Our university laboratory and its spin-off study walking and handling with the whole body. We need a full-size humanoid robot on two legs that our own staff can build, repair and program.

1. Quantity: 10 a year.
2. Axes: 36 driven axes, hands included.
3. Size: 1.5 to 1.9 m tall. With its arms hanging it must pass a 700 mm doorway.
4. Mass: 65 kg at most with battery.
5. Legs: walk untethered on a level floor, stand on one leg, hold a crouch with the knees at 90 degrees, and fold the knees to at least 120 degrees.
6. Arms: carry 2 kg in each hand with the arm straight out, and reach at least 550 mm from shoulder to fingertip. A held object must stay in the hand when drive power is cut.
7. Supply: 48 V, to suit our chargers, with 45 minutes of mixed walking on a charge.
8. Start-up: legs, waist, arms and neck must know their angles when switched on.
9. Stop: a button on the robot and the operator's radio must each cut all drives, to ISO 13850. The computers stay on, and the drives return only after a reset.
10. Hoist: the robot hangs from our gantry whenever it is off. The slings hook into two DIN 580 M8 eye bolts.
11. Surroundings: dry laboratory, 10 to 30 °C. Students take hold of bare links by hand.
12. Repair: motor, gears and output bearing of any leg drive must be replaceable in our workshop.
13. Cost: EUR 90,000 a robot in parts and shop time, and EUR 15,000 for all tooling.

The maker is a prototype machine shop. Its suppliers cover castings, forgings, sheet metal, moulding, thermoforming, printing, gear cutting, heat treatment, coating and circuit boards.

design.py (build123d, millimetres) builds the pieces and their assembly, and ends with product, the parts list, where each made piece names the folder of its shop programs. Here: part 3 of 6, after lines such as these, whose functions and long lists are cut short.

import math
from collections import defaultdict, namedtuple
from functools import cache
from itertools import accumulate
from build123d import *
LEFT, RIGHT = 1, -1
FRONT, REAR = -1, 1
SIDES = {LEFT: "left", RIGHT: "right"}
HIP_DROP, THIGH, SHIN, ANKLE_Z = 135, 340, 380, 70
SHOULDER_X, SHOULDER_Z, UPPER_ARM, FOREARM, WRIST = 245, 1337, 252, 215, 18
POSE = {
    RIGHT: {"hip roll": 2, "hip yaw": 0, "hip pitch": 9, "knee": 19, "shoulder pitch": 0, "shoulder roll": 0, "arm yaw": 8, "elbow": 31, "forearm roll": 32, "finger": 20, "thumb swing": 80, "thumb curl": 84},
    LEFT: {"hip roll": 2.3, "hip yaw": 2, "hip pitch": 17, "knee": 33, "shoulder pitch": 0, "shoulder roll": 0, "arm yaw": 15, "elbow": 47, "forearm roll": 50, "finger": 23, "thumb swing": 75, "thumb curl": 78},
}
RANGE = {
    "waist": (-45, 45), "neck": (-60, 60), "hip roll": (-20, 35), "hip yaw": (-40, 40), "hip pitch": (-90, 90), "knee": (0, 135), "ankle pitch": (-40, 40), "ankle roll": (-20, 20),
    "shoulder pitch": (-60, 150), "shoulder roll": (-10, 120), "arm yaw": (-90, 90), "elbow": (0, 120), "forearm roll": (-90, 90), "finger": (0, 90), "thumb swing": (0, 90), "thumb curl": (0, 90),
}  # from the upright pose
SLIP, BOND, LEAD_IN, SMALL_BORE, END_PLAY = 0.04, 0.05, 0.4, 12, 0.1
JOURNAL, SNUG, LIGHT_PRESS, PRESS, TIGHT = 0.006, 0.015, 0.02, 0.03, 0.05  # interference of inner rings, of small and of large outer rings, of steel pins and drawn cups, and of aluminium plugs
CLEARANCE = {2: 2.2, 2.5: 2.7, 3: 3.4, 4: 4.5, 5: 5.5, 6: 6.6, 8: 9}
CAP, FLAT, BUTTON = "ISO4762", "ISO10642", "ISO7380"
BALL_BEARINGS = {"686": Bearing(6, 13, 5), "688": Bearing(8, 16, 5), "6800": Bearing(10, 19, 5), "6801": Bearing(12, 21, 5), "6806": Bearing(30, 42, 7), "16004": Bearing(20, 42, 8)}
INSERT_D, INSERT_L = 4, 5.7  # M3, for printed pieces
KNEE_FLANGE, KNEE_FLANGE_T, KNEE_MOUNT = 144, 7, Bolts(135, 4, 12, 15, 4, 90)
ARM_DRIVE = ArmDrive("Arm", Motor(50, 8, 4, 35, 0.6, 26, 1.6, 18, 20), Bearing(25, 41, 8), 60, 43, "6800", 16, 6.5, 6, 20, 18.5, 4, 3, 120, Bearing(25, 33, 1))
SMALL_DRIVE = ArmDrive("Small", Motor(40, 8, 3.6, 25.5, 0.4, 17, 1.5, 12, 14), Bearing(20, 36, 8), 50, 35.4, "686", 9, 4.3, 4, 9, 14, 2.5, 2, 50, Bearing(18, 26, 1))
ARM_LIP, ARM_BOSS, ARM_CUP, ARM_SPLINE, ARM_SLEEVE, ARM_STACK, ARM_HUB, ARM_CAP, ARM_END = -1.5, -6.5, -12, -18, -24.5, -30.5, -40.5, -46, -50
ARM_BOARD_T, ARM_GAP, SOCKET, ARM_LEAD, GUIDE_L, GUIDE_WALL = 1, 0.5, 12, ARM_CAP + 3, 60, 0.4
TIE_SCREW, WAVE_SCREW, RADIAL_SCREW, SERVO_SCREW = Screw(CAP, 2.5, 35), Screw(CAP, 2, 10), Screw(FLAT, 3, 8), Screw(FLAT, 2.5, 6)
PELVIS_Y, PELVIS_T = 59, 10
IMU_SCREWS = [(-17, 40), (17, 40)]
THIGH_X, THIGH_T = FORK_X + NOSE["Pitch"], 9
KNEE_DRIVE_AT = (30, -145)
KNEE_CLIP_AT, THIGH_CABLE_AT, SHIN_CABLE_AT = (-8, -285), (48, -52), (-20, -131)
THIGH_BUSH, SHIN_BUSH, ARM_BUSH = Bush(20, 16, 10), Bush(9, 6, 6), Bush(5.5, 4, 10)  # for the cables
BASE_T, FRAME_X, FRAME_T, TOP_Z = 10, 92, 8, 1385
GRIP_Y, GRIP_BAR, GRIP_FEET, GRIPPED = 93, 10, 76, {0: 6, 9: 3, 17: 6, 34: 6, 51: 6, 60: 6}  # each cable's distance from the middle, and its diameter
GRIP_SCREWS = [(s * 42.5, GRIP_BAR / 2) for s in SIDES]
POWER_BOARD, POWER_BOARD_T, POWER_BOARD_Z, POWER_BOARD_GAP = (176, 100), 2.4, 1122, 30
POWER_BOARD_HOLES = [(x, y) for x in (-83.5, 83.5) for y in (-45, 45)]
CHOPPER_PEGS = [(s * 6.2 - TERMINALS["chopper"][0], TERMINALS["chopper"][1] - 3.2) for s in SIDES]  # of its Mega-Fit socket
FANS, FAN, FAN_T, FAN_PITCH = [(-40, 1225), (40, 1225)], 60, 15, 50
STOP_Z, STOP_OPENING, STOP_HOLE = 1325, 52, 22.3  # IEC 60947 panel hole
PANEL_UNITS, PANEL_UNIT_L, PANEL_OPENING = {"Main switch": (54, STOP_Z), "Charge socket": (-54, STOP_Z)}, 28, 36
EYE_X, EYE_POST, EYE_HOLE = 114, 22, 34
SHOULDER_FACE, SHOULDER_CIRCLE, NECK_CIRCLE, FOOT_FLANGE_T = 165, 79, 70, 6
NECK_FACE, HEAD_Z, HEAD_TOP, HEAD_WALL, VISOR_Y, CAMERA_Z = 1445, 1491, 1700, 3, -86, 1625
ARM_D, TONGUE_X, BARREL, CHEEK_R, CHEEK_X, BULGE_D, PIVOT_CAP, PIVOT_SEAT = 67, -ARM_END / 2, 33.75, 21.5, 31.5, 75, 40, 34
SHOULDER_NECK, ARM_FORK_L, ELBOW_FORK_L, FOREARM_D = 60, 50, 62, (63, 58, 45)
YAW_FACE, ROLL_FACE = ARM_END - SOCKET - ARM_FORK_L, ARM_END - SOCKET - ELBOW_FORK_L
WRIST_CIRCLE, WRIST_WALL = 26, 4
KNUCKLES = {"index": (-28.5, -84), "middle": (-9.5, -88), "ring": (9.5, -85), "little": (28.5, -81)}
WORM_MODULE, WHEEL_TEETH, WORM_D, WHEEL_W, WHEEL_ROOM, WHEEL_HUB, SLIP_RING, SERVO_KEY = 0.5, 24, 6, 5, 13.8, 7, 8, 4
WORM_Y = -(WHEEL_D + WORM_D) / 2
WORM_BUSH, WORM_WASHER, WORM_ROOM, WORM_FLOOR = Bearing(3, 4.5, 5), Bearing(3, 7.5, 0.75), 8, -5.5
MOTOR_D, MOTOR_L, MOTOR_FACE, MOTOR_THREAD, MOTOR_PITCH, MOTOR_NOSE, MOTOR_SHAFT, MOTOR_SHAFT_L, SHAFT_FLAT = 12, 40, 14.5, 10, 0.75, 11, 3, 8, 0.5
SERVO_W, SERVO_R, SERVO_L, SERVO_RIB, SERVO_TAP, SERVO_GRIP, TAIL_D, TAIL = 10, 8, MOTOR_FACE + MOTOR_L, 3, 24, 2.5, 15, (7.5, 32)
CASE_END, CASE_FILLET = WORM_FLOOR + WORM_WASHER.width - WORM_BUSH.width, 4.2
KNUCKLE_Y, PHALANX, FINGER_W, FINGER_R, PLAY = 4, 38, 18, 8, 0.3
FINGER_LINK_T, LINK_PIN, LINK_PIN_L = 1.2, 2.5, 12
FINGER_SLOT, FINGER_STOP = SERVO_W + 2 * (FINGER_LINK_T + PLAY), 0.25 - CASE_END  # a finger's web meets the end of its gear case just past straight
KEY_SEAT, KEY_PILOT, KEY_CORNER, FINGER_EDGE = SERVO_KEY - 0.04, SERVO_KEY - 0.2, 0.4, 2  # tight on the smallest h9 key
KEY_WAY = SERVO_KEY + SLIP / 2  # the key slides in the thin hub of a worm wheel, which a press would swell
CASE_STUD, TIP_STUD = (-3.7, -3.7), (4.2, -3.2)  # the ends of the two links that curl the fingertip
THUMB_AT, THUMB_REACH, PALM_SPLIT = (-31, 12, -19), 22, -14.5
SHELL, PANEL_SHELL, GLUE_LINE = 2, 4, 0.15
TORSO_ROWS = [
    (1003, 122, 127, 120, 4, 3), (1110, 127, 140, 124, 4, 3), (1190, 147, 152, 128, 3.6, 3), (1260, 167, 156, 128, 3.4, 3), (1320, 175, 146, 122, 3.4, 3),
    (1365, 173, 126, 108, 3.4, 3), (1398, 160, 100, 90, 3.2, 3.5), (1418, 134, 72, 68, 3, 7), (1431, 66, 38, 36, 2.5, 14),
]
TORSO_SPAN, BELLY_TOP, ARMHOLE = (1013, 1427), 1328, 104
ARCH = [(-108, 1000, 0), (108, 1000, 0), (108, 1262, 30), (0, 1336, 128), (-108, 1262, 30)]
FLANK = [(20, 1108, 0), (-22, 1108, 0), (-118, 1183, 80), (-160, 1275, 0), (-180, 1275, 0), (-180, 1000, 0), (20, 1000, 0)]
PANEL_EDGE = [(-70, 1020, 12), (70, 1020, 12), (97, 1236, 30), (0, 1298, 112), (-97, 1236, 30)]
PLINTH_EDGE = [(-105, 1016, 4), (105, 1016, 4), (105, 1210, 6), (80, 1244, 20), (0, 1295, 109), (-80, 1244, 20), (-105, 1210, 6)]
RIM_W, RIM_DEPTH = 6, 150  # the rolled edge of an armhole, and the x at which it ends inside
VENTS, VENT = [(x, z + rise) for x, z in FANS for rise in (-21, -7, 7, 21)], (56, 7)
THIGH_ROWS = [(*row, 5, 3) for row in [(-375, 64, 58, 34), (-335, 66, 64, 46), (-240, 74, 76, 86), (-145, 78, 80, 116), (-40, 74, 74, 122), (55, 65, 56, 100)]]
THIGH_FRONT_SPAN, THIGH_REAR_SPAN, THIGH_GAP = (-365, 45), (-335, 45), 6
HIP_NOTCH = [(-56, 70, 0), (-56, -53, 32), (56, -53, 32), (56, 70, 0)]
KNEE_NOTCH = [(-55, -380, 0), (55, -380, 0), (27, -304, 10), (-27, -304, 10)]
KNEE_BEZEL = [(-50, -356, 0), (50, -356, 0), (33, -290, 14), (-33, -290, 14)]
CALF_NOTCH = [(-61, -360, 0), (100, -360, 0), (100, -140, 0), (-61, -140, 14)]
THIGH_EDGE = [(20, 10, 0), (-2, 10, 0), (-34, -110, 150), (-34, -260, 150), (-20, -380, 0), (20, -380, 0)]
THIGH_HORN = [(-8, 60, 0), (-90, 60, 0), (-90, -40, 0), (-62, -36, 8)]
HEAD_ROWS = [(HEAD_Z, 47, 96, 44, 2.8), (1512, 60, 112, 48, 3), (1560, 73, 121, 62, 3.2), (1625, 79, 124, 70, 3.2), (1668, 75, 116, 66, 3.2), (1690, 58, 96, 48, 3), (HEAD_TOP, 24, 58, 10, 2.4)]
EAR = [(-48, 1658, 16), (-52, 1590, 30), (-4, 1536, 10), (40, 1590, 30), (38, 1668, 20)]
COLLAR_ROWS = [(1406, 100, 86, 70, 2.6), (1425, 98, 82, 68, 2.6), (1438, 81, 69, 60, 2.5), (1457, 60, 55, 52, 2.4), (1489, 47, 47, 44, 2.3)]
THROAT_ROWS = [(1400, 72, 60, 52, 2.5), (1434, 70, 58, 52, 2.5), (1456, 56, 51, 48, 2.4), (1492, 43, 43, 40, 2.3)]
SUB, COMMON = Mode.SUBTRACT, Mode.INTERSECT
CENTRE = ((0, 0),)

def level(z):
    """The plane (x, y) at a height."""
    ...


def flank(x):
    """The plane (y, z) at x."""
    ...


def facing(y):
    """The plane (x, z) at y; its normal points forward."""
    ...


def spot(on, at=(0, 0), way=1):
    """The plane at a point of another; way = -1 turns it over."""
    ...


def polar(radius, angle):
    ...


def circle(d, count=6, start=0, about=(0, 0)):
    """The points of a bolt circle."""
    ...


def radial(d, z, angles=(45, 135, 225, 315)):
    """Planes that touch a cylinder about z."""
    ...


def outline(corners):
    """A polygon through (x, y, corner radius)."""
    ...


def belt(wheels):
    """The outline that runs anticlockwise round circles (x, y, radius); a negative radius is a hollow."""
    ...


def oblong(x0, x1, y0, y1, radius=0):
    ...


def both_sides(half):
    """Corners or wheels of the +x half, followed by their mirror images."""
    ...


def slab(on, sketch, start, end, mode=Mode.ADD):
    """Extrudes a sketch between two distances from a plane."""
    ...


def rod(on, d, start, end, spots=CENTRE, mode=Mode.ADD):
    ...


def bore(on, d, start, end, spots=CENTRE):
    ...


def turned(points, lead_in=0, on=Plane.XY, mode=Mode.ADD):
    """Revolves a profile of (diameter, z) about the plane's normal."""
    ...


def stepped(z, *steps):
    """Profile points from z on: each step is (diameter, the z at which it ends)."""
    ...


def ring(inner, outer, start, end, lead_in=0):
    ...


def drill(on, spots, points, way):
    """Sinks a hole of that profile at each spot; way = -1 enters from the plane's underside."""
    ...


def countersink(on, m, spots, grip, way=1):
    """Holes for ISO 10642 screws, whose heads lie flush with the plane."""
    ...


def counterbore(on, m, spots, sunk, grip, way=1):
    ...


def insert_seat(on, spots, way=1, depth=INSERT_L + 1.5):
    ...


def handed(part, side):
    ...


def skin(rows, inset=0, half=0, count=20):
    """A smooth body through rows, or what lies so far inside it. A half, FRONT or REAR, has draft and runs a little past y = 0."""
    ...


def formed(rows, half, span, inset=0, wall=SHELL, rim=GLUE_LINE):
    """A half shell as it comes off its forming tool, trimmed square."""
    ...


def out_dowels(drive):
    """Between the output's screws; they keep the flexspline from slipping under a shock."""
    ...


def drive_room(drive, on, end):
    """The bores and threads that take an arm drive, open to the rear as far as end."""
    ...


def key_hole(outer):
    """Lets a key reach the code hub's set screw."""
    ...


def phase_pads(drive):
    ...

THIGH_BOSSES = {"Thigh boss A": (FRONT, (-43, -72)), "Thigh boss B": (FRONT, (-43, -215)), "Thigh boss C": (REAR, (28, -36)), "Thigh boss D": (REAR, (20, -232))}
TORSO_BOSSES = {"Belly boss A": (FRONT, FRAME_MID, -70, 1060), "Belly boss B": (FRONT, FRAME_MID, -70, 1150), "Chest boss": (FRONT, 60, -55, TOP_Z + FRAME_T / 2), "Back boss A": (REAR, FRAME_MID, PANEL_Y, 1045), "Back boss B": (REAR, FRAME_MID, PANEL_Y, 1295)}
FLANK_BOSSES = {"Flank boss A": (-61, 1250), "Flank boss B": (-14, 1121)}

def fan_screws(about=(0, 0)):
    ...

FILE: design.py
def make_power_board():
    with BuildPart() as board:
        with BuildSketch():
            RectangleRounded(*POWER_BOARD, 3)
        extrude(amount=POWER_BOARD_T)
        bore(Plane.XY, 3.2, 0, POWER_BOARD_T, POWER_BOARD_HOLES)
        bore(Plane.XY, 3, 0, POWER_BOARD_T, CHOPPER_PEGS)
    return board.part


def make_fan():
    with BuildPart() as fan:
        slab(Plane.XY, oblong(-FAN / 2, FAN / 2, -FAN / 2, FAN / 2, 4), 0, FAN_T)
        bore(Plane.XY, FAN - 3, 0, FAN_T)
        bore(Plane.XY, CLEARANCE[3], 0, FAN_T, fan_screws())
        rod(Plane.XY, 29, 0, FAN_T - 1)
        slab(Plane.XY, oblong(-FAN / 2, FAN / 2, -1.5, 1.5), 0, 2)
        with Locations((0, 0, 8)):
            with PolarLocations(20, 7):
                Box(14, 13, 1, rotation=(40, 0, 0))
    return fan.part


def make_stop_button():
    """z = 0 is the panel's face."""
    with BuildPart() as button:
        turned([(0, -47), *stepped(-47, (20, -13), (22, 0), (29.5, 11), (20, 24), (40, 34)), (30, 39), (0, 39)])
    return button.part


def make_panel_unit(recess):
    """A flat button or a socket; z = 0 is the panel's face."""
    with BuildPart() as unit:
        turned([(0, -PANEL_UNIT_L), *stepped(-PANEL_UNIT_L, (19, -13), (22, 0), (26, 3), (17, 3 - recess)), (0, 3 - recess)])
    return unit.part


def make_cord_grip():
    """Two of these close on the cables that leave the torso; y = 0 lies between them."""
    with BuildPart() as bar:
        slab(Plane.XY, oblong(-GRIP_FEET - 6, GRIP_FEET + 6, 0, GRIP_BAR), 0, GRIP_BAR)
        for x, d in GRIPPED.items():
            bore(Plane.XY, d - 0.3, 0, GRIP_BAR, {(x, 0), (-x, 0)})
        bore(Plane.XY, CLEARANCE[4], 0, GRIP_BAR, [(s * GRIP_FEET, GRIP_BAR / 2) for s in SIDES])
        bore(Plane.XZ, CLEARANCE[4], 0, -GRIP_BAR, GRIP_SCREWS)
    return bar.part


def make_imu():
    foot = facing(PELVIS_Y + PELVIS_T)
    x, z = IMU_SCREWS[1]
    with BuildPart() as imu:
        slab(foot, oblong(-x - 5, x + 5, z - 14, z + 14, 3), 0, -3)
        slab(foot, oblong(5 - x, x - 5, z - 14, z + 14, 2), 0, -14)
        bore(foot, CLEARANCE[3], 0, -3, IMU_SCREWS)
    return imu.part


def make_footed_housing(drive, outer, length, screw_circle):
    """A drive's housing that stands on the torso's frame."""
    with BuildPart() as housing:
        turned([(0, -length), *stepped(-length, (screw_circle + 10, FOOT_FLANGE_T - length), (outer, 0)), (0, 0)], LEAD_IN)
        drive_room(drive, Plane.XY, -length)
        key_hole(outer)
        bore(level(-length), CLEARANCE[4], 0, FOOT_FLANGE_T, circle(screw_circle))
    return housing.part


# ======== Shells
BELLY_INSET, PANEL_INSET = SHELL + GLUE_LINE, -GLUE_LINE - BOND
BOSS_D, BOSS_HOLE, BOSS_FLOOR = 13, 6.2, 2


@cache
def boss_seat(name):
    """The foot of a boss on the frame, with x towards the slope of the shell; its height; and the room inside that shell."""
    if name in THIGH_BOSSES:
        half, at = THIGH_BOSSES[name]
        foot, way, room = Vector(THIGH_X + THIGH_T, *at), Vector(1, 0, 0), skin(THIGH_ROWS, SHELL, half)
    elif name in FLANK_BOSSES:
        half, foot, way = FRONT, Vector(FRAME_X + FRAME_T, *FLANK_BOSSES[name]), Vector(1, 0, 0)
        room = skin(TORSO_ROWS, SHELL + BELLY_INSET, half)
    else:
        half, *at = TORSO_BOSSES[name]
        foot, way, room = Vector(*at), Vector(0, half, 0), skin(TORSO_ROWS, SHELL + BELLY_INSET * name.startswith("Belly"), half)
    wall = max(room.faces(), key=lambda f: f.center().Y * half)
    top, normal = max(wall.find_intersection_points(Axis(foot, way)), key=lambda hit: hit[0].dot(way))
    return Plane(foot, normal - way * normal.dot(way), way), (top - foot).length, room


def make_boss(name):
    """Bonded inside a shell; its screw is reached through a small hole."""
    seat, height, room = boss_seat(name)
    top = height + 2 * BOSS_D
    with BuildPart() as boss:
        turned([(BOSS_D, top), (BOSS_D, 0), *stepped(0, (CLEARANCE[3], BOSS_FLOOR), (BOSS_HOLE, top))])
        add(room.moved(seat.offset(GLUE_LINE).location.inverse()), mode=COMMON)
    return boss.part


def torso_holes(prefix):
    return [(s * x, z) for name, (_, x, _, z) in TORSO_BOSSES.items() if name.startswith(prefix) for s in SIDES]


def thigh_holes(half):
    return [at for end, at in THIGH_BOSSES.values() if end == half]


def shoulder_openings():
    bore(Plane.YZ, ARMHOLE, -200, 200, [(0, SHOULDER_Z)])
    bore(level(TOP_Z), EYE_HOLE, 0, 60, [(s * EYE_X, 0) for s in SIDES])


def make_chest():
    with BuildPart() as chest:
        formed(TORSO_ROWS, FRONT, TORSO_SPAN)
        slab(Plane.XZ, outline(ARCH), 0, 200, SUB)
        for s in SIDES:
            slab(Plane.YZ, outline(FLANK), s * 90, s * 200, SUB)
        shoulder_openings()
        bore(Plane.XZ, BOSS_HOLE, 0, 200, torso_holes("Chest"))
        bore(Plane.YZ, BOSS_HOLE, -200, 200, FLANK_BOSSES.values())
    return chest.part


def make_belly():
    """Lies one wall inside the chest, which laps over it."""
    with BuildPart() as belly:
        formed(TORSO_ROWS, FRONT, (TORSO_SPAN[0], BELLY_TOP), BELLY_INSET)
        shoulder_openings()
        bore(Plane.XZ, BOSS_HOLE, 0, 200, torso_holes("Belly"))
        bore(Plane.YZ, BOSS_HOLE, -200, 200, FLANK_BOSSES.values())
    return belly.part


def make_belly_plinth():
    """The step on which the front panel stands."""
    with BuildPart() as plinth:
        formed(TORSO_ROWS, FRONT, TORSO_SPAN)
        slab(Plane.XZ, outline(PLINTH_EDGE), 0, 200, COMMON)
        bore(Plane.XZ, BOSS_HOLE, 0, 200, torso_holes("Belly"))
    return plinth.part


def make_belly_panel():
    with BuildPart() as panel:
        formed(TORSO_ROWS, FRONT, TORSO_SPAN, PANEL_INSET - PANEL_SHELL, PANEL_SHELL)
        slab(Plane.XZ, outline(PANEL_EDGE), 0, 200, COMMON)
    return panel.part


@cache
def make_armhole_rim(half, side):
    """Each half is bonded to its shell."""
    if side == RIGHT:
        return handed(make_armhole_rim(half, LEFT), side)
    axis = spot(Plane.YZ, (0, SHOULDER_Z))
    with BuildPart() as shell:
        rod(axis, ARMHOLE + 4 * RIM_W, RIM_DEPTH - 1, 200)
        bore(axis, ARMHOLE - 2 * GLUE_LINE, 0, 200)
        add(skin(TORSO_ROWS, PANEL_INSET, half), mode=COMMON)
    with BuildPart() as rim:
        rod(axis, ARMHOLE + 2 * RIM_W - 2 * SHELL, RIM_DEPTH, 200)
        bore(axis, ARMHOLE - 2 * SHELL - 1, 0, 200)
        split(bisect_by=facing(half * GLUE_LINE), keep=Keep.TOP if half == FRONT else Keep.BOTTOM)
        add(skin(TORSO_ROWS, -SHELL, half), mode=COMMON)
        add(shell.part, mode=SUB)
    return rim.part


def make_back_cover():
    with BuildPart() as cover:
        formed(TORSO_ROWS, REAR, TORSO_SPAN)
        shoulder_openings()
        with BuildSketch(Plane.XZ):
            with Locations(*VENTS):
                SlotOverall(*VENT)
            with Locations((0, STOP_Z)):
                Circle(STOP_OPENING / 2)
            with Locations(*PANEL_UNITS.values()):
                Circle(PANEL_OPENING / 2)
            with Locations(*torso_holes("Back")):
                Circle(BOSS_HOLE / 2)
        extrude(amount=-200, mode=SUB)
    return cover.part


def make_thigh_front():
    with BuildPart() as shell:
        formed(THIGH_ROWS, FRONT, THIGH_FRONT_SPAN, rim=THIGH_GAP)
        for notch in (HIP_NOTCH, KNEE_NOTCH):
            slab(Plane.XZ, outline(notch), 0, 200, SUB)
        for edge in (THIGH_EDGE, THIGH_HORN):
            slab(Plane.YZ, outline(edge), -100, 100, SUB)
        bore(Plane.YZ, BOSS_HOLE, -100, 100, thigh_holes(FRONT))
    return shell.part


def make_knee_bezel():
    """The border round the knee's notch."""
    with BuildPart() as bezel:
        slab(Plane.XZ, outline(KNEE_BEZEL), 20, 100)
        slab(Plane.XZ, outline(KNEE_NOTCH), 0, 200, SUB)
        add(skin(THIGH_ROWS, -SHELL, FRONT), mode=COMMON)
        add(skin(THIGH_ROWS, PANEL_INSET, FRONT), mode=SUB)
    return bezel.part


def drive_opening():
    """In the outer side of a thigh's rear shell, round the knee drive and its cables."""
    with BuildSketch() as opening:
        with Locations(KNEE_DRIVE_AT):
            Circle(KNEE_FLANGE / 2 + 3)
        add(oblong(-20, THIGH_CABLE_AT[0] + 12, KNEE_DRIVE_AT[1], THIGH_CABLE_AT[1] + 3, 10))
        add(oblong(-20, 130, -THIGH - 20, CALF_NOTCH[-1][1]))
    return opening.sketch

@cache
def make_thigh_rear(side):
    if side == RIGHT:
        return handed(make_thigh_rear(LEFT), side)
    with BuildPart() as shell:
        formed(THIGH_ROWS, REAR, THIGH_REAR_SPAN, rim=THIGH_GAP)
        for notch in (HIP_NOTCH, CALF_NOTCH):
            slab(Plane.XZ, outline(notch), 0, -200, SUB)
        slab(Plane.YZ, drive_opening(), 0, 100, SUB)
        bore(Plane.YZ, BOSS_HOLE, -100, 100, thigh_holes(REAR))
    return shell.part


# ======== Neck and head
HEAD_SCREWS, NECK_TOP_T, MAST_FOOT = circle(32, 4, 45), 8, 6
EAR_RIB_X, EAR_SCREWS, EAR_GRIP = 60, [(-4, 1552), (-4, 1648)], 2.5
MAST_Y, CAMERA_TILT, CAMERA_SCREWS = -72, 30, [(-22.5, 0), (22.5, 0)]
CAMERA_BACK = Plane((0, MAST_Y - 7, CAMERA_Z), (1, 0, 0), (0, *polar(-1, CAMERA_TILT)))  # tilted down, it sees the floor from one metre on, and the hands
EAR_RING, EAR_RING_AT, EAR_VENTS = (30, 22, 10), (-12, 1626), [(y, 1603) for y in (-22, -12, -2)]


def make_collar(half):
    """Each half is bonded to its shell and comes off with it."""
    with BuildPart() as collar:
        add(skin(COLLAR_ROWS, count=12))
        slab(Plane.XY, oblong(-150, 150, *sorted((half * GLUE_LINE, half * 150))), COLLAR_ROWS[0][0] + 1, COLLAR_ROWS[-1][0] - 0.5, COMMON)
        add(skin(THROAT_ROWS, count=12), mode=SUB)
        add(skin(TORSO_ROWS, -GLUE_LINE - BOND, half).split(level(TORSO_SPAN[1] + GLUE_LINE + BOND), Keep.BOTTOM), mode=SUB)
    return collar.part


def link_socket(drive, outer, z, way):
    """Screw holes in the socket by which a link sits on a coupling; the mouth is at z and looks along way."""
    for wall in radial(outer, z - way * (SOCKET / 2 + 1)):
        countersink(wall, RADIAL_SCREW.m, CENTRE, (outer - drive.outer + 6) / 2 + 1)


def make_neck_post():
    foot, socket = NECK_FACE + ARM_GAP, SMALL_DRIVE.outer - 6
    with BuildPart() as post:
        turned([*stepped(foot, (SMALL_DRIVE.outer, HEAD_Z)), *stepped(HEAD_Z, (20, HEAD_Z - NECK_TOP_T), (socket - 2, foot + SOCKET), (socket, foot))], LEAD_IN)
        link_socket(SMALL_DRIVE, SMALL_DRIVE.outer, foot, -1)
        bore(level(HEAD_Z), CLEARANCE[3], 0, -NECK_TOP_T, HEAD_SCREWS)
    return post.part


def head_room(wall):
    with BuildPart(mode=Mode.PRIVATE) as room:
        add(skin(HEAD_ROWS, wall))
        slab(Plane.XY, oblong(-150, 150, -150, 150), HEAD_Z + wall, HEAD_TOP - wall - 0.5, COMMON)
    return room.part


def head_wall():
    add(skin(HEAD_ROWS))
    add(head_room(HEAD_WALL), mode=SUB)


def ear_ribs():
    """One behind each opening, for its cover's screws."""
    y = EAR_SCREWS[0][0]
    with BuildPart(mode=Mode.PRIVATE) as ribs:
        for s in SIDES:
            slab(flank(s * EAR_RIB_X), oblong(y - 5, y + 5, HEAD_Z, HEAD_TOP), 0, -s * 8)
            insert_seat(flank(s * EAR_RIB_X), EAR_SCREWS, s, 8)
        add(skin(HEAD_ROWS, HEAD_WALL / 2), mode=COMMON)
    return ribs.part


def make_head_shell():
    with BuildPart() as shell:
        head_wall()
        split(bisect_by=facing(VISOR_Y + GLUE_LINE), keep=Keep.BOTTOM)
        slab(Plane.YZ, outline(EAR), -100, 100, SUB)
        add(ear_ribs())
        bore(level(HEAD_Z), 20, 0, HEAD_WALL)
        bore(level(HEAD_Z), CLEARANCE[3], 0, HEAD_WALL, HEAD_SCREWS)
    return shell.part


def make_ear_cover(side):
    with BuildPart() as posts:
        rod(flank(EAR_RIB_X), 10, 0, 30, EAR_SCREWS)
        add(skin(HEAD_ROWS, HEAD_WALL / 2), mode=COMMON)
    with BuildPart() as boss:
        rod(flank(EAR_RIB_X), EAR_RING[0], 0, 30, [EAR_RING_AT])
        bore(flank(EAR_RIB_X), EAR_RING[1], 0, 30, [EAR_RING_AT])
        split(bisect_by=flank(HEAD_ROWS[3][1] + 1.5), keep=Keep.BOTTOM)
        add(skin(HEAD_ROWS, HEAD_WALL / 2), mode=SUB)
    with BuildPart() as cover:
        head_wall()
        with BuildSketch(Plane.YZ):
            add(outline(EAR))
            offset(amount=-PLAY)
        extrude(amount=100, mode=COMMON)
        add(posts.part)
        add(boss.part)
        bore(flank(EAR_RIB_X), EAR_RING[2], 0, 30, [EAR_RING_AT])
        bore(flank(EAR_RIB_X), 3.5, 0, 30, EAR_VENTS)
        counterbore(flank(EAR_RIB_X + 30), 3, EAR_SCREWS, 30 - EAR_GRIP, 30)
    return handed(cover.part, side)


def make_visor():
    with BuildPart() as visor:
        add(skin(HEAD_ROWS))
        fillet(visor.edges().sort_by(Axis.Z)[0], 2 * SHELL)
        add(head_room(SHELL), mode=SUB)
        split(bisect_by=facing(VISOR_Y), keep=Keep.TOP)
    return visor.part


def make_camera_mast():
    foot, top = HEAD_Z + HEAD_WALL, CAMERA_Z - 9
    with BuildPart() as mast:
        slab(level(foot), outline(both_sides([(28, MAST_Y, 0), (28, 22, 5)])), 0, MAST_FOOT)
        slab(facing(MAST_Y), oblong(-28, 28, foot, top), 0, -5)
        slab(CAMERA_BACK, outline(both_sides([(28, -14, 0), (28, 12, 5)])), 0, -5)
        for x in (-22, 19):
            slab(flank(x), outline([(MAST_Y + 4, foot + 4, 0), (-22, foot + 4, 0), (MAST_Y + 4, top - 3, 0)]), 0, 3)
        bore(level(foot), 20, 0, MAST_FOOT)
        insert_seat(level(foot), HEAD_SCREWS, -1, MAST_FOOT)
        bore(CAMERA_BACK, CLEARANCE[3], 0, -5, CAMERA_SCREWS)
        bore(CAMERA_BACK, 14, 0, -5)
    return mast.part


def make_camera():
    with BuildPart() as camera:
        slab(CAMERA_BACK, oblong(-45, 45, -12.5, 12.5, 12), 0, 25)
        bore(CAMERA_BACK, 10, 24, 25, [(x, 0) for x in (-30, -12, 12, 30)])
        bore(CAMERA_BACK, 3, 0, 4, CAMERA_SCREWS)
    return camera.part


# ======== Arms
HINGE_DRIVE = Plane((TONGUE_X, 0, 0), (0, 0, 1), (1, 0, 0))
KNUCKLE_L, ELBOW_LINK_L = SHOULDER_X - SHOULDER_FACE - ARM_GAP, UPPER_ARM + YAW_FACE - ARM_GAP
KNUCKLE_ROOM, ELBOW_ROOM = 42, 74
TRUNK_HOLES = {
    name: radial(d, z, [angle])[0]
    for name, (d, z, angle) in {"Shoulder knuckle": (SHOULDER_NECK, KNUCKLE_ROOM + 10, 0), "Shoulder fork": (ARM_D + 1, -45.2, 0), "Elbow link": (ARM_D, ELBOW_ROOM + 6, 55), "Elbow fork": (66, -52, 55)}.items()
}
VENT_HOLE, ELBOW_LINK_VENTS, ELBOW_FORK_VENT = 4.5, (84, 121), -55
SPOT_FACE, SPOT_FACE_Y = 6, -29  # gives the drill a level start on the elbow fork's slope
KNUCKLE_BLANK, ELBOW_BLANK = (KNUCKLE_L, SHOULDER_NECK, 36, KNUCKLE_ROOM), (ELBOW_LINK_L, ARM_D, 30, ELBOW_ROOM)


def trunk_hole(name):
    bore(TRUNK_HOLES[name], ARM_BUSH.hole, 1, -15)


def tongue_blank(length, neck, blend, room):
    """The turned blank of a link that ends in the barrel of a hinge."""
    socket = ARM_DRIVE.outer - 6
    with BuildPart() as blank:
        turned([(0, -BARREL - 1), (82, -BARREL - 1), (82, 12), (neck, blend), (neck, length), *stepped(length, (socket, length - SOCKET), (socket - 4, room)), (0, room)], LEAD_IN)
    return blank.part


def tongue(length, neck, room, side_view, flats):
    slab(Plane.YZ, side_view, -50, 50, COMMON)
    for s in SIDES:
        slab(flank(s * TONGUE_X), flats, 0, s * 30, SUB)
    drive_room(ARM_DRIVE, HINGE_DRIVE, ARM_END - 16)
    link_socket(ARM_DRIVE, neck, length, 1)
    bore(Plane.XY, 5.5, 20, room, [(TONGUE_X + ARM_LEAD, 0)])  # the drive's lead


def make_knuckle():
    """Turns with the shoulder's pitch and houses its roll drive."""
    with BuildPart() as knuckle:
        add(tongue_blank(*KNUCKLE_BLANK))
        tongue(KNUCKLE_L, SHOULDER_NECK, KNUCKLE_ROOM, belt([(0, 0, BARREL), (BARREL, 150, 0), (-BARREL, 150, 0)]), oblong(-50, 50, -50, 31))
        trunk_hole("Shoulder knuckle")
    return knuckle.part


def make_elbow_link():
    """Turns with the arm's yaw and houses the elbow drive; the scoop takes the bent forearm."""
    side_view = belt([(0, 0, BARREL), (BARREL, 150, 0), (-40, 150, 0), (-40, 80, 0), (-27.4, 34.4, -10.2)])
    with BuildPart() as link:
        add(tongue_blank(*ELBOW_BLANK))
        tongue(ELBOW_LINK_L, ARM_D, ELBOW_ROOM, side_view, outline([(-50, -50, 0), (50, -50, 0), (50, 23, 0), (6, 23, 0), (-50, 55, 0)]))
        trunk_hole("Elbow link")
        bore(Plane.XZ, VENT_HOLE, 0, ARM_D, [(0, z) for z in ELBOW_LINK_VENTS])
    return link.part


def fork_blank(drive, length, outer):
    """The turned blank of a fork, with the spigot that enters the next drive's housing."""
    end = -length - SOCKET
    with BuildPart() as blank:
        turned([(0, CHEEK_R + 1), (BULGE_D, CHEEK_R + 1), (BULGE_D, -16), (outer, 4 - length), (outer, -length), *stepped(-length, (drive.outer - SLIP, end + 0.5)), *stepped(end + 0.5, (drive.outer - 12, -42)), (0, -42)], LEAD_IN)
    return blank.part


def fork(drive, length, floor, side_view):
    gap = TONGUE_X + ARM_GAP
    slab(Plane.YZ, side_view, -50, 50, COMMON)
    slab(Plane.XY, oblong(-gap, gap, -50, 50), -floor, 50, SUB)
    for s in SIDES:
        slab(flank(s * CHEEK_X), belt([(0, 0, CHEEK_R), (CHEEK_R + 6, 40, 0), (-CHEEK_R - 6, 40, 0)]), 0, s * 10, SUB)
    bore(HINGE_DRIVE, CLEARANCE[ARM_DRIVE.out_m], 0, 10, circle(ARM_DRIVE.out_circle))
    bore(HINGE_DRIVE, ARM_DRIVE.dowel, 0, 10, out_dowels(ARM_DRIVE))
    bore(Plane.YZ, 9, 0, CHEEK_X)
    bore(Plane.YZ, PIVOT_SEAT, 0, -CHEEK_X)
    for wall in radial(drive.outer, -length - SOCKET / 2):
        bore(wall, RADIAL_SCREW.m, 0, -7)


def make_arm_fork():
    with BuildPart() as part:
        add(fork_blank(ARM_DRIVE, ARM_FORK_L, ARM_D))
        fork(ARM_DRIVE, ARM_FORK_L, 39, outline(both_sides([(40, -90, 0), (40, CHEEK_R, 34)])))
        trunk_hole("Shoulder fork")
    return part.part


def make_elbow_fork():
    side_view = belt([(0, 0, CHEEK_R), (-29.7, -31, -10.2), (-40, -72, 0), (-40, -90, 0), (40, -90, 0), (40, -36, 0)])
    with BuildPart() as part:
        add(fork_blank(SMALL_DRIVE, ELBOW_FORK_L, FOREARM_D[0]))
        fork(SMALL_DRIVE, ELBOW_FORK_L, 35, side_view)
        trunk_hole("Elbow fork")
        drill(facing(SPOT_FACE_Y), [(0, ELBOW_FORK_VENT)], stepped(SPOT_FACE, (SPOT_FACE, 0), (VENT_HOLE, SPOT_FACE_Y)), 1)
    return part.part


def make_drive_cap(thickness):
    """Its spigot centres the fork on the hinge's flange."""
    reach = TONGUE_X - CHEEK_X - 4
    with BuildPart() as cap:
        turned([(0, reach), *stepped(reach, (9 - SLIP, 0), (PIVOT_CAP, thickness - 1.5)), (PIVOT_CAP - 3, thickness), (0, thickness)], LEAD_IN)
        countersink(level(thickness), ARM_DRIVE.out_m, circle(ARM_DRIVE.out_circle), thickness)
    return cap.part


def make_pivot_cap(thickness):
    """Pressed into the fork; its journal slides into the idle bearing, which floats. It carries the output's code ring. A drift through the hollow drive pushes it out again."""
    bearing, cheek = BALL_BEARINGS["688"], TONGUE_X - CHEEK_X
    tip, face, code = cheek - bearing.width, cheek + ARM_GAP, ARM_DRIVE.code
    with BuildPart() as cap:
        turned([(0, tip), *stepped(tip, (bearing.bore - SLIP / 2, cheek), (bearing.bore + 2, face), (code.bore - BOND, face + code.width), (PIVOT_SEAT + TIGHT, 0), (PIVOT_CAP, thickness - 1.5)), (PIVOT_CAP - 3, thickness), (0, thickness)], LEAD_IN)
    return cap.part


def make_limb_housing(drive, rear, front):
    """A drive's housing that lies along the arm and is its skin there."""
    end = ARM_END - SOCKET
    with BuildPart() as housing:
        turned([(0, end), (rear, end), *([(rear, ARM_END)] if rear != front else []), (front, 0), (0, 0)], LEAD_IN)
        drive_room(drive, Plane.XY, end)
        key_hole(rear)
        for wall in radial(rear, end + SOCKET / 2):
            countersink(wall, RADIAL_SCREW.m, CENTRE, (rear - drive.outer) / 2 + 1)
    return housing.part


def make_forearm():
    top, (_, wide, slim), socket = ROLL_FACE - ARM_GAP, FOREARM_D, SMALL_DRIVE.outer - 6
    with BuildPart() as forearm:
        turned([(slim, -FOREARM), (wide, top - SOCKET), (wide, top), *stepped(top, (socket, top - SOCKET), (slim - 6, WRIST_WALL - FOREARM), (11, -FOREARM))], LEAD_IN)
        link_socket(SMALL_DRIVE, wide, top, 1)
        bore(level(-FOREARM), CLEARANCE[3], 0, WRIST_WALL, circle(WRIST_CIRCLE, 4, 45))
    return forearm.part


def make_wrist():
    posts, hollows = circle(WRIST_CIRCLE, 4, 45), circle(WRIST_CIRCLE + 1, 4, 90)
    with BuildPart() as wrist:
        slab(Plane.XY, belt([wheel for post, hollow in zip(posts, hollows) for wheel in ((*post, 5.5), (*hollow, -4.5))]), 0, WRIST)
        bore(Plane.XY, 11, 0, WRIST)
        bore(Plane.XY, CLEARANCE[3], 0, WRIST, posts)
    return wrist.part


# ======== Hands
PALM_ROWS = [(-72, 39.5, 17, 12, 5.5), (-48, 40, 19.5, 17, 4.6), (-26, 38.5, 20, 19, 4), (0, 23, 18, 18, 2.4)]
TIP_ROWS = [(-44, 3, -7, 12, 2), (-41, 6, -3, 14, 2.2), (-30, 7.6, 3.5, 10.5, 2.6), (-20, 8.2, 7, 8, 3), (-8.5, 8.5, 7.5, 7.5, 3.4)]
THUMB_ROWS = [(-82, 3, -10, 16, 2), (-77, 7, -4, 19, 2.2), (-58, 9, 4, 18.5, 2.8), (-34, 10.5, 6, 19, 3), (-10.5, 10, 6, 19, 3.2)]
HAND_COVER_EDGE, HAND_COVER_SCREWS, HAND_COVER_GRIP = [(30, -80, 0), (30, -34, 20), (18, -9, 3)], [(-19, -43), (19, -43)], 2
CONTROLLER_Y, CONTROLLER_X, CONTROLLER_Z, CONTROLLER_T, THUMB_LEAD_Z = -8, 15, (-29, -13), 4, -19
HAND_LEAD_Y = CONTROLLER_Y - CONTROLLER_T / 2
WORM_AXIS = Plane((0, WORM_Y, 0))
SWING_SERVO, CURL_SERVO = Plane(THUMB_AT, (0, 0, -1), (1, 0, 0)), spot(Plane.XY, way=-1)
HAND_LEADS = [
    *((Vector(x, HAND_LEAD_Y + 2, z + SERVO_L + PLAY), Vector(max(-CONTROLLER_X, min(x, CONTROLLER_X)), HAND_LEAD_Y, max(z + SERVO_L + 2.5, CONTROLLER_Z[0]))) for x, z in KNUCKLES.values()),
    (SWING_SERVO.from_local_coords((0, WORM_Y - 6, SERVO_L + 1)), Vector(CONTROLLER_X, HAND_LEAD_Y, THUMB_AT[2])),
]  # from the motors in the palm to the controller


def servo_screw(on):
    """Where the head of a drive's screw lies; the drive's output axis is the plane's x."""
    return Plane(on.from_local_coords((0, SERVO_RIB + SERVO_GRIP, SERVO_TAP)), on.x_dir, on.y_dir)


def tail_section(play=0):
    """Round about the motor, and flat where the screw draws it against its socket."""
    return belt(both_sides([(0, WORM_Y, TAIL_D / 2 + play), (SERVO_W / 2 + CASE_FILLET, -1, play - CASE_FILLET), (SERVO_W / 2 + play, SERVO_RIB, 0)]))


def servo_pocket(on):
    """The socket for a gear case and its motor, with room behind for the lead."""
    half = (SERVO_W + PLAY) / 2
    slab(on, tail_section(PLAY / 2), CASE_END, TAIL[1], SUB)
    slab(on, oblong(-half, half, 0, SERVO_R), CASE_END, MOTOR_NOSE, SUB)
    slab(on, oblong(-half, half, WORM_Y - TAIL_D / 2 - PLAY, 0), CASE_END, TAIL[0] + PLAY, SUB)
    bore(spot(on, (0, WORM_Y)), MOTOR_D + 2 * PLAY, 0, SERVO_L + 2)
    countersink(servo_screw(on), SERVO_SCREW.m, CENTRE, SERVO_GRIP + 1)
    bore(servo_screw(on), 6, 0, 10)


def key_section(side):
    return oblong(-side / 2, side / 2, -side / 2, side / 2, KEY_CORNER)


def key_seat(on, half, at=(0, 0)):
    slab(spot(on, at), key_section(KEY_SEAT), -half, half, SUB)


def make_palm(side):
    x, y, z = THUMB_AT
    low, high = CONTROLLER_Z
    with BuildPart() as palm:
        add(skin(PALM_ROWS, count=8))
        slab(facing(PALM_SPLIT), outline(both_sides(HAND_COVER_EDGE)), 0, 10, SUB)
        slab(facing(PALM_SPLIT), oblong(-CONTROLLER_X - 2, CONTROLLER_X + 2, low - 2, high + 2, 3), 0, PALM_SPLIT - CONTROLLER_Y, SUB)  # room for the controller
        slab(level(z), oblong(-60, x + 10, y - 10, 40, 4), -10, 1 - z, SUB)
        servo_pocket(SWING_SERVO)
        for across, along in KNUCKLES.values():
            servo_pocket(Plane((across, KNUCKLE_Y, along)))
        across, along = KNUCKLES["middle"]
        bore(Plane.XY, MOTOR_D + 2 * PLAY, along + SERVO_L, low, [(across, KNUCKLE_Y + WORM_Y)])  # this motor's socket opens into the controller's room
        for start, end in HAND_LEADS:
            bore(Plane(start, z_dir=end - start), 3.5, 0, (end - start).length)
        bore(Plane.XY, 11, 0, -9)
        slab(Plane.YZ, oblong(-13, -3, high + 0.5, -3, 1), -4, 4, SUB)  # the trunk's way to the controller
        bore(Plane.YZ, 3, -CONTROLLER_X, -45, [(HAND_LEAD_Y, z)])  # the thumb's lead
        insert_seat(Plane.XY, circle(WRIST_CIRCLE, 4, 45), depth=9.5)
        insert_seat(facing(PALM_SPLIT), HAND_COVER_SCREWS)
    return handed(palm.part, side)


def make_hand_cover():
    with BuildPart() as cover:
        add(skin(PALM_ROWS, count=8))
        slab(facing(PALM_SPLIT), outline(both_sides([(x - PLAY, z - PLAY, radius) for x, z, radius in HAND_COVER_EDGE])), 0, 10, COMMON)
        counterbore(facing(PALM_SPLIT - 10), 3, HAND_COVER_SCREWS, 10 - HAND_COVER_GRIP, 10)
    return cover.part


def make_hand_controller():
    with BuildPart() as controller:
        slab(facing(CONTROLLER_Y), oblong(-CONTROLLER_X, CONTROLLER_X, *CONTROLLER_Z, 1), 0, CONTROLLER_T)
    return controller.part


def gear_case_outline():
    back, toe = [(WORM_Y, TAIL[1], 0), (WORM_Y, TAIL[0], 0), (WORM_Y - TAIL_D / 2, TAIL[0], 0)], CASE_END + 2
    return belt([(0, 0, SERVO_R), (SERVO_RIB + CASE_FILLET, MOTOR_NOSE, -CASE_FILLET), (SERVO_RIB, TAIL[1], 0), *back, (WORM_Y - 3, toe, 2), (-4, toe, 2)])


def wheel_slot(start, inset=0):
    """Seen from the palm's side, from which the worm wheel goes in."""
    half = (WHEEL_W + END_PLAY) / 2 - inset
    return oblong(-half, half, start, WHEEL_ROOM / 2 + 2.4 - inset, 2.1)


def make_gear_case():
    """The motor is screwed into its tail. The studs take a finger's links."""
    with BuildPart() as case:
        slab(Plane.YZ, gear_case_outline(), -SERVO_W / 2, SERVO_W / 2)
        slab(Plane.XY, tail_section(), *TAIL)
        rod(Plane.YZ, LINK_PIN, END_PLAY - FINGER_SLOT / 2, FINGER_SLOT / 2 - END_PLAY, [CASE_STUD])
        slab(Plane.XZ, wheel_slot(WORM_FLOOR + 0.2), -SERVO_R, WHEEL_ROOM / 2, SUB)
        slab(Plane.XZ, wheel_slot(CASE_END - 3), -SERVO_R, -WORM_Y - WORM_BUSH.outer / 2 - 1.25, SUB)
        bore(Plane.YZ, WHEEL_HUB, -SERVO_W, SERVO_W)
        core, drilled = MOTOR_THREAD - MOTOR_PITCH, MOTOR_NOSE - 3.2 * MOTOR_PITCH
        motor_seat = stepped(TAIL[1], (MOTOR_D + END_PLAY, MOTOR_FACE), (MOTOR_THREAD, MOTOR_NOSE - 1.6 * MOTOR_PITCH), (core, drilled))
        drill(WORM_AXIS, CENTRE, motor_seat + stepped(drilled - 0.3 * (core - WORM_ROOM), (WORM_ROOM, WORM_FLOOR), (WORM_BUSH.outer, CASE_END)), 1)
        bore(facing(SERVO_RIB), SERVO_SCREW.m, 0, SERVO_RIB - WORM_Y, [(0, SERVO_TAP)])
    return case.part


def make_gear_guard():
    """Closes the slot over the worm wheel."""
    with BuildPart() as guard:
        slab(Plane.YZ, gear_case_outline(), -WHEEL_W, WHEEL_W)
        slab(Plane.XZ, wheel_slot(CASE_END - 3, BOND), -SERVO_R - 1, -WORM_Y - WORM_ROOM / 2, COMMON)
        slab(Plane.YZ, belt([(0, 0, WHEEL_ROOM / 2), (WORM_Y, 0, WHEEL_ROOM / 2)]), -WHEEL_W, WHEEL_W, SUB)
    return guard.part


def make_finger_motor():
    """The motor, its shaft and the worm are drawn about their own axis."""
    way = MOTOR_SHAFT + END_PLAY
    with BuildPart() as motor:
        turned([*stepped(MOTOR_NOSE, (MOTOR_THREAD, MOTOR_FACE), (MOTOR_D, SERVO_L)), (0, SERVO_L), (0, MOTOR_FACE + 4), *stepped(MOTOR_FACE + 4, (way, MOTOR_NOSE))])
    return motor.part


def make_motor_shaft(d=MOTOR_SHAFT - SLIP / 2):
    """Its flat drives the worm."""
    with BuildPart() as shaft:
        rod(Plane.XY, d, MOTOR_NOSE - MOTOR_SHAFT_L, MOTOR_FACE + 4 - END_PLAY)
        slab(Plane.XY, oblong(d / 2 - SHAFT_FLAT, d, -d, d), CASE_END, MOTOR_NOSE - WORM_WASHER.width, SUB)
    return shaft.part


def make_worm():
    """Its journal runs in the bush."""
    shaft = Pos(0, 0, -PLAY) * make_motor_shaft(MOTOR_SHAFT)
    with BuildPart() as worm:
        rod(Plane.XY, WORM_D - END_PLAY, WORM_FLOOR + WORM_WASHER.width + BOND, MOTOR_NOSE - WORM_WASHER.width)  # worm and wheel are drawn at their pitch diameters
        rod(Plane.XY, WORM_BUSH.bore - SLIP, CASE_END + PLAY, 0)
        add(shaft, mode=SUB)
    return worm.part


def make_worm_bush():
    """Its flange takes the worm's thrust one way, a washer on the motor's nose the other."""
    flange, lead_in, standing = WORM_WASHER.width, 0.5, (Align.CENTER, Align.CENTER, Align.MIN)
    with BuildPart() as bush:
        with Locations((0, 0, flange - WORM_BUSH.width)):
            Cylinder(WORM_BUSH.outer / 2, WORM_BUSH.width, align=standing)
        chamfer(bush.edges().filter_by(GeomType.CIRCLE).sort_by(Axis.Z)[0], lead_in, lead_in * math.tan(math.radians(30)), reference=bush.faces().filter_by(GeomType.CYLINDER)[0])
        Cylinder(WORM_WASHER.outer / 2, flange, align=standing)
        Cylinder(WORM_BUSH.bore / 2, 3 * WORM_BUSH.width, mode=SUB)
        rims = bush.edges().filter_by(GeomType.CIRCLE)
        chamfer(rims.group_by(Axis.Z)[-1].sort_by(SortBy.RADIUS)[0], 0.3 * flange)
        fillet(rims.group_by(Axis.Z)[-1].sort_by(SortBy.RADIUS)[-1], 0.2 * flange)
    return bush.part


def wheel_hub_blank():
    with BuildPart() as hub:
        ring(KEY_PILOT, WHEEL_HUB - SLIP, -SERVO_W / 2, SERVO_W / 2, LEAD_IN)
    return hub.part


def make_wheel_hub():
    """Runs in the gear case. The wheel drives it through a tolerance ring, which slips before a knock on the finger harms the teeth."""
    with BuildPart() as hub:
        add(wheel_hub_blank())
        slab(Plane.XY, key_section(KEY_WAY), -SERVO_W, SERVO_W, SUB)
    return hub.part


def make_finger_key():
    """A length of key steel that serves as a square drive shaft, right through a wheel's hub."""
    with BuildPart() as key:
        slab(Plane.YZ, key_section(SERVO_KEY), -FINGER_W / 2, FINGER_W / 2)
    return key.part


def phalanx_blank():
    """A channel, open to the palm, round the gear case's head, the links and the fingertip's tongue."""
    half, slot = FINGER_W / 2, FINGER_SLOT / 2
    with BuildPart() as phalanx:
        slab(Plane.YZ, belt([(0, 0, FINGER_R), (0, -PHALANX, FINGER_R - 0.5)]), -half, half)
        fillet(phalanx.edges().filter_by(Axis.X, reverse=True), FINGER_EDGE)
        slab(Plane.YZ, outline([(-12, 12, 0), (-12, -FINGER_STOP, 0), (-6.1, -FINGER_STOP, 0), (-6.1, 9 - PHALANX, 0), (-12, 9 - PHALANX, 0), (-12, -50, 0), (12, -50, 0), (12, 12, 0)]), -slot, slot, SUB)
        bore(Plane.YZ, KEY_PILOT, -half, half)
        bore(Plane.YZ, 3 - PRESS, -half, half, [(0, -PHALANX)])
    return phalanx.part


def make_phalanx():
    with BuildPart() as phalanx:
        add(phalanx_blank())
        key_seat(Plane.YZ, FINGER_W / 2)
    return phalanx.part


def make_fingertip():
    """The links' pin goes right through its tongue and is pulled at both ends."""
    half = SERVO_W / 2
    with BuildPart() as tip:
        add(skin(TIP_ROWS, count=10))
        slab(Plane.YZ, belt([(0, 0, 7.2), (-4, -10, 0), (5.5, -10, 0), (*TIP_STUD, 3.2)]), -half, half)
        bore(Plane.YZ, 3 + PLAY, -half, half)
        bore(Plane.YZ, LINK_PIN - PRESS, -half, half, [TIP_STUD])
    return tip.part


FINGER_LINK = math.dist(CASE_STUD, (TIP_STUD[0], TIP_STUD[1] - PHALANX))


def make_finger_link():
    """Hollowed where it passes the knuckle's key and the middle joint's pin."""
    eye = LINK_PIN / 2 + 1.15
    with BuildPart() as link:
        slab(Plane.XY, belt([(0, 0, eye), (5, -1.2, 1.6), (FINGER_LINK - 4.6, -4.4, -3.3), (FINGER_LINK, 0, eye), (FINGER_LINK - 5, 0.9, 1.6), (4.6, 3.7, -3.4)]), 0, FINGER_LINK_T)
        bore(Plane.XY, LINK_PIN + 0.2, 0, FINGER_LINK_T, [(0, 0), (FINGER_LINK, 0)])
    return link.part


def thumb_base_blank():
    """Two forks at right angles: the swing axis is z, the curl axis runs along x at y = THUMB_REACH."""
    half, slot = FINGER_W / 2, FINGER_SLOT / 2
    with BuildPart() as base:
        slab(Plane.XY, belt([(0, 0, half), (half, THUMB_REACH + half + 1, 0), (-half, THUMB_REACH + half + 1, 0)]), -half, half)
        slab(Plane.YZ, belt([(THUMB_REACH, 0, half), (-half - 1, half, 0), (-half - 1, -half, 0)]), -half, half, COMMON)
        slab(Plane.XY, oblong(-12, 12, -12, FINGER_STOP), -slot, slot, SUB)
        slab(Plane.XY, oblong(-slot, slot, THUMB_REACH - FINGER_STOP, 40), -12, 12, SUB)
        bore(Plane.XY, KEY_PILOT, -half, half)
        bore(Plane.YZ, KEY_PILOT, -half, half, [(THUMB_REACH, 0)])
    return base.part


def make_thumb_base():
    with BuildPart() as base:
        add(thumb_base_blank())
        key_seat(Plane.XY, FINGER_W / 2)
        key_seat(Plane.YZ, FINGER_W / 2, (THUMB_REACH, 0))
    return base.part


def make_thumb():
    with BuildPart() as thumb:
        add(skin(THUMB_ROWS, count=12))
        servo_pocket(CURL_SERVO)
        slab(CURL_SERVO, oblong(-1.5, 1.5, WORM_Y, 1.25), TAIL[1], SERVO_L + 2, SUB)  # the lead comes back beside the motor
        lead_way = both_sides([(1.5, -TAIL[1] - 18, 0), (7.8, -TAIL[1] - 5, 0), (7.8, THUMB_LEAD_Z - 5, 0), (12, THUMB_LEAD_Z, 0), (12, THUMB_LEAD_Z + 4, 0)])
        slab(Plane.XZ, outline(lead_way), -1.25, 1.25, SUB)  # and leaves toward the back of either hand
    return thumb.part


# ======== Where each copy sits, what it moves with, and when it goes in
Link = namedtuple("Link", "body frame side", defaults=[LEFT])
PLACES, BODIES = defaultdict(list), defaultdict(list, pelvis=[])
JOINS, JOINTS, LOOPS, COUPLES, DRIVES, CABLES, TOOLS, ORDER = ([] for _ in range(8))
PLUGS, THUMBS, SLEEVES = {}, {}, {}
X, Y, Z = Vector(1, 0, 0), Vector(0, 1, 0), Vector(0, 0, 1)
SCREW_NAMES = {CAP: "Cap screw", FLAT: "Countersunk screw", BUTTON: "Button screw"}
# Rated and peak torque and speed at the joint: the motor's, times the ratio, less 6 % in a planetary gear, 28 % in a strain wave gear and two thirds in a self-locking worm with its plain bearings; the peaks of hip roll, ankle and arm are their gears' limits, which the drivers keep.
RATINGS = {"Pitch": (100, 280, 310), "Roll": (90, 200, 250), "Yaw": (32, 90, 570), "Ankle": (39, 80, 575), "Arm": (21.6, 37, 250), "Small": (3.5, 9, 600), "Finger": (0.5, 1, 170)}


def sided(link, vector):
    vector = Vector(vector)
    return Vector(link.side * vector.X, vector.Y, vector.Z)


def place(link, on=Plane.XY):
    """Where a plane of a link lies in the robot; on the right side, its mirror image."""
    return link.frame * Plane(sided(link, on.origin), sided(link, on.x_dir), sided(link, on.z_dir)).location


def point(link, at=(0, 0, 0)):
    return (link.frame * Pos(sided(link, at))).position


def direction(link, way):
    return point(link, Vector(way).normalized()) - point(link)


def within(link, on, body=None):
    """The frame of a unit that sits on a link."""
    return Link(body or link.body, place(link, on))


def upright(link):
    """For pieces that are alike on both sides and face the same way."""
    return link._replace(side=LEFT)


def copy(name, link, on=Plane.XY, **joins):
    PLACES[name].append(place(link, on))
    made = f"{name}-{len(PLACES[name])}"
    BODIES[link.body].append(made)
    JOINS.extend([made, other, how] for how, other in joins.items())
    return made


def put(steps, names, link=None, way=Z, travel=30):
    steps.append({"put": names, **({"from": direction(link, way), "travel": travel} if any("put" in step for step in steps) else {})})


def put_group(steps, name, group, link, way, travel):
    steps.append({"group": name, "steps": group})
    put(steps, ["@" + name], link, way, travel)


def fit(steps, name, link, on=Plane.XY, way=None, travel=30, **joins):
    """One copy; it comes along the plane's normal unless another way is given."""
    made = copy(name, link, on, **joins)
    put(steps, [made], link, on.z_dir if way is None else way, travel)
    return made


def screws(steps, screw, link, on, spots=CENTRE, way=1, sunk=2):
    names = [copy(f"{SCREW_NAMES[screw.head]} M{screw.m}x{screw.length}", link, spot(on, at, way)) for at in spots]
    put(steps, names, link, on.z_dir * way, screw.length + sunk)
    return names


def pins(steps, d, length, link, on, spots, holder, way=1, sunk=0):
    """Dowels, pressed in until their middle lies in the plane."""
    names = [copy(f"Dowel {d}x{length}", link, spot(on, at, way).offset(-length / 2), press=holder) for at in spots]
    put(steps, names, link, on.z_dir * way, length + sunk)


def inserts(steps, link, on, spots, holder, way=1):
    names = [copy("Insert", link, spot(on, at, way).offset(-INSERT_L), press=holder) for at in spots]  # melted in, and held by knurls that aren't drawn
    put(steps, names, link, on.z_dir * way, 10)


def bearing(steps, name, housing, shaft, on, way, travel, seat):
    """Both rings; housing and shaft are links with the same axis. Gives the inner ring."""
    outer, inner = (" cup", " needles") if "HK" in name else (" outer ring", " inner ring")
    rings = [copy(name + outer, housing, on, press=seat), copy(name + inner, housing._replace(body=shaft.body), on)]
    put(steps, rings, housing, way, travel)
    return rings[1]


def hinge(name, parent, body, at, axis, angle=0, limits=None):
    """A joint, and the link that it moves. The axis is given for the left side."""
    axis = sided(parent, axis) * parent.side
    JOINTS.append({"name": name, "type": "hinge", "on": parent.body, "moves": body, "at": point(parent, at), "axis": direction(upright(parent), axis)})
    if limits:
        JOINTS[-1]["range"] = [limit - angle for limit in limits]
    return Link(body, parent.frame * Location(sided(parent, at), axis, angle), parent.side)


def limb_joint(name, parent, body, at, axis, angle=None):
    side = SIDES[parent.side]
    return hinge(f"{side} {name}", parent, f"{side} {body}", at, axis, POSE[parent.side][name] if angle is None else angle, RANGE[name])


def rotor_link(joint, fixed):
    axis = next(j["axis"] for j in JOINTS if j["name"] == joint)
    JOINTS.append({"name": f"{joint} rotor", "type": "hinge", "on": fixed.body, "moves": f"{joint} rotor", "at": point(fixed, (0, 0, -30)), "axis": axis})
    return fixed._replace(body=f"{joint} rotor")


def drives(joint, size, by, **more):
    rated, peak, speed = RATINGS[size]
    DRIVES.append({"joint": joint, "by": by, "rated": rated, "peak": peak, "speed": speed, **more})


def cable(d, *stops, finish="black rubber"):
    """Each stop is a link, a point on it and the way that the cable runs there."""
    CABLES.append({"d": d, "finish": finish, "through": [[link.body, point(link, at), direction(link, way)] for link, at, way in stops]})

def phase_leads(drive, fixed, phase, radius, windings, board, thickness):
    """The windings' stiff tails are bent to stand upright and left long. The driver slides down over them; then they are cut and soldered at its back."""
    for x, y in phase_pads(drive):
        start, end = Vector(*polar(radius, math.degrees(math.atan2(y, x)) - 15), windings), Vector(x, y, board + phase.lead / 2)
        cable(phase.lead, (fixed, start, end - start), (fixed, end, end - start), finish="red plastic")
        cable(phase.hole - 0.2, (fixed, end, -Z), (fixed, (x, y, board - thickness - 1), -Z), finish="copper")


def window_plugs(steps, name, drive, fixed, z, lid):
    """They close the windows over the soldered phase leads."""
    put(steps, [copy(name, fixed, spot(level(z), at), press=lid) for at in phase_pads(drive)], fixed, -Z, 10)


def stator(steps, drive, fixed, z, way, travel, **joins):
    rear = level(z - drive.motor.stack)
    parts = [copy(f"{drive.name} motor stator", fixed, rear, **joins), copy(f"{drive.name} motor windings", fixed, rear)]
    put(steps, parts, fixed, way, travel)
    return parts[0]
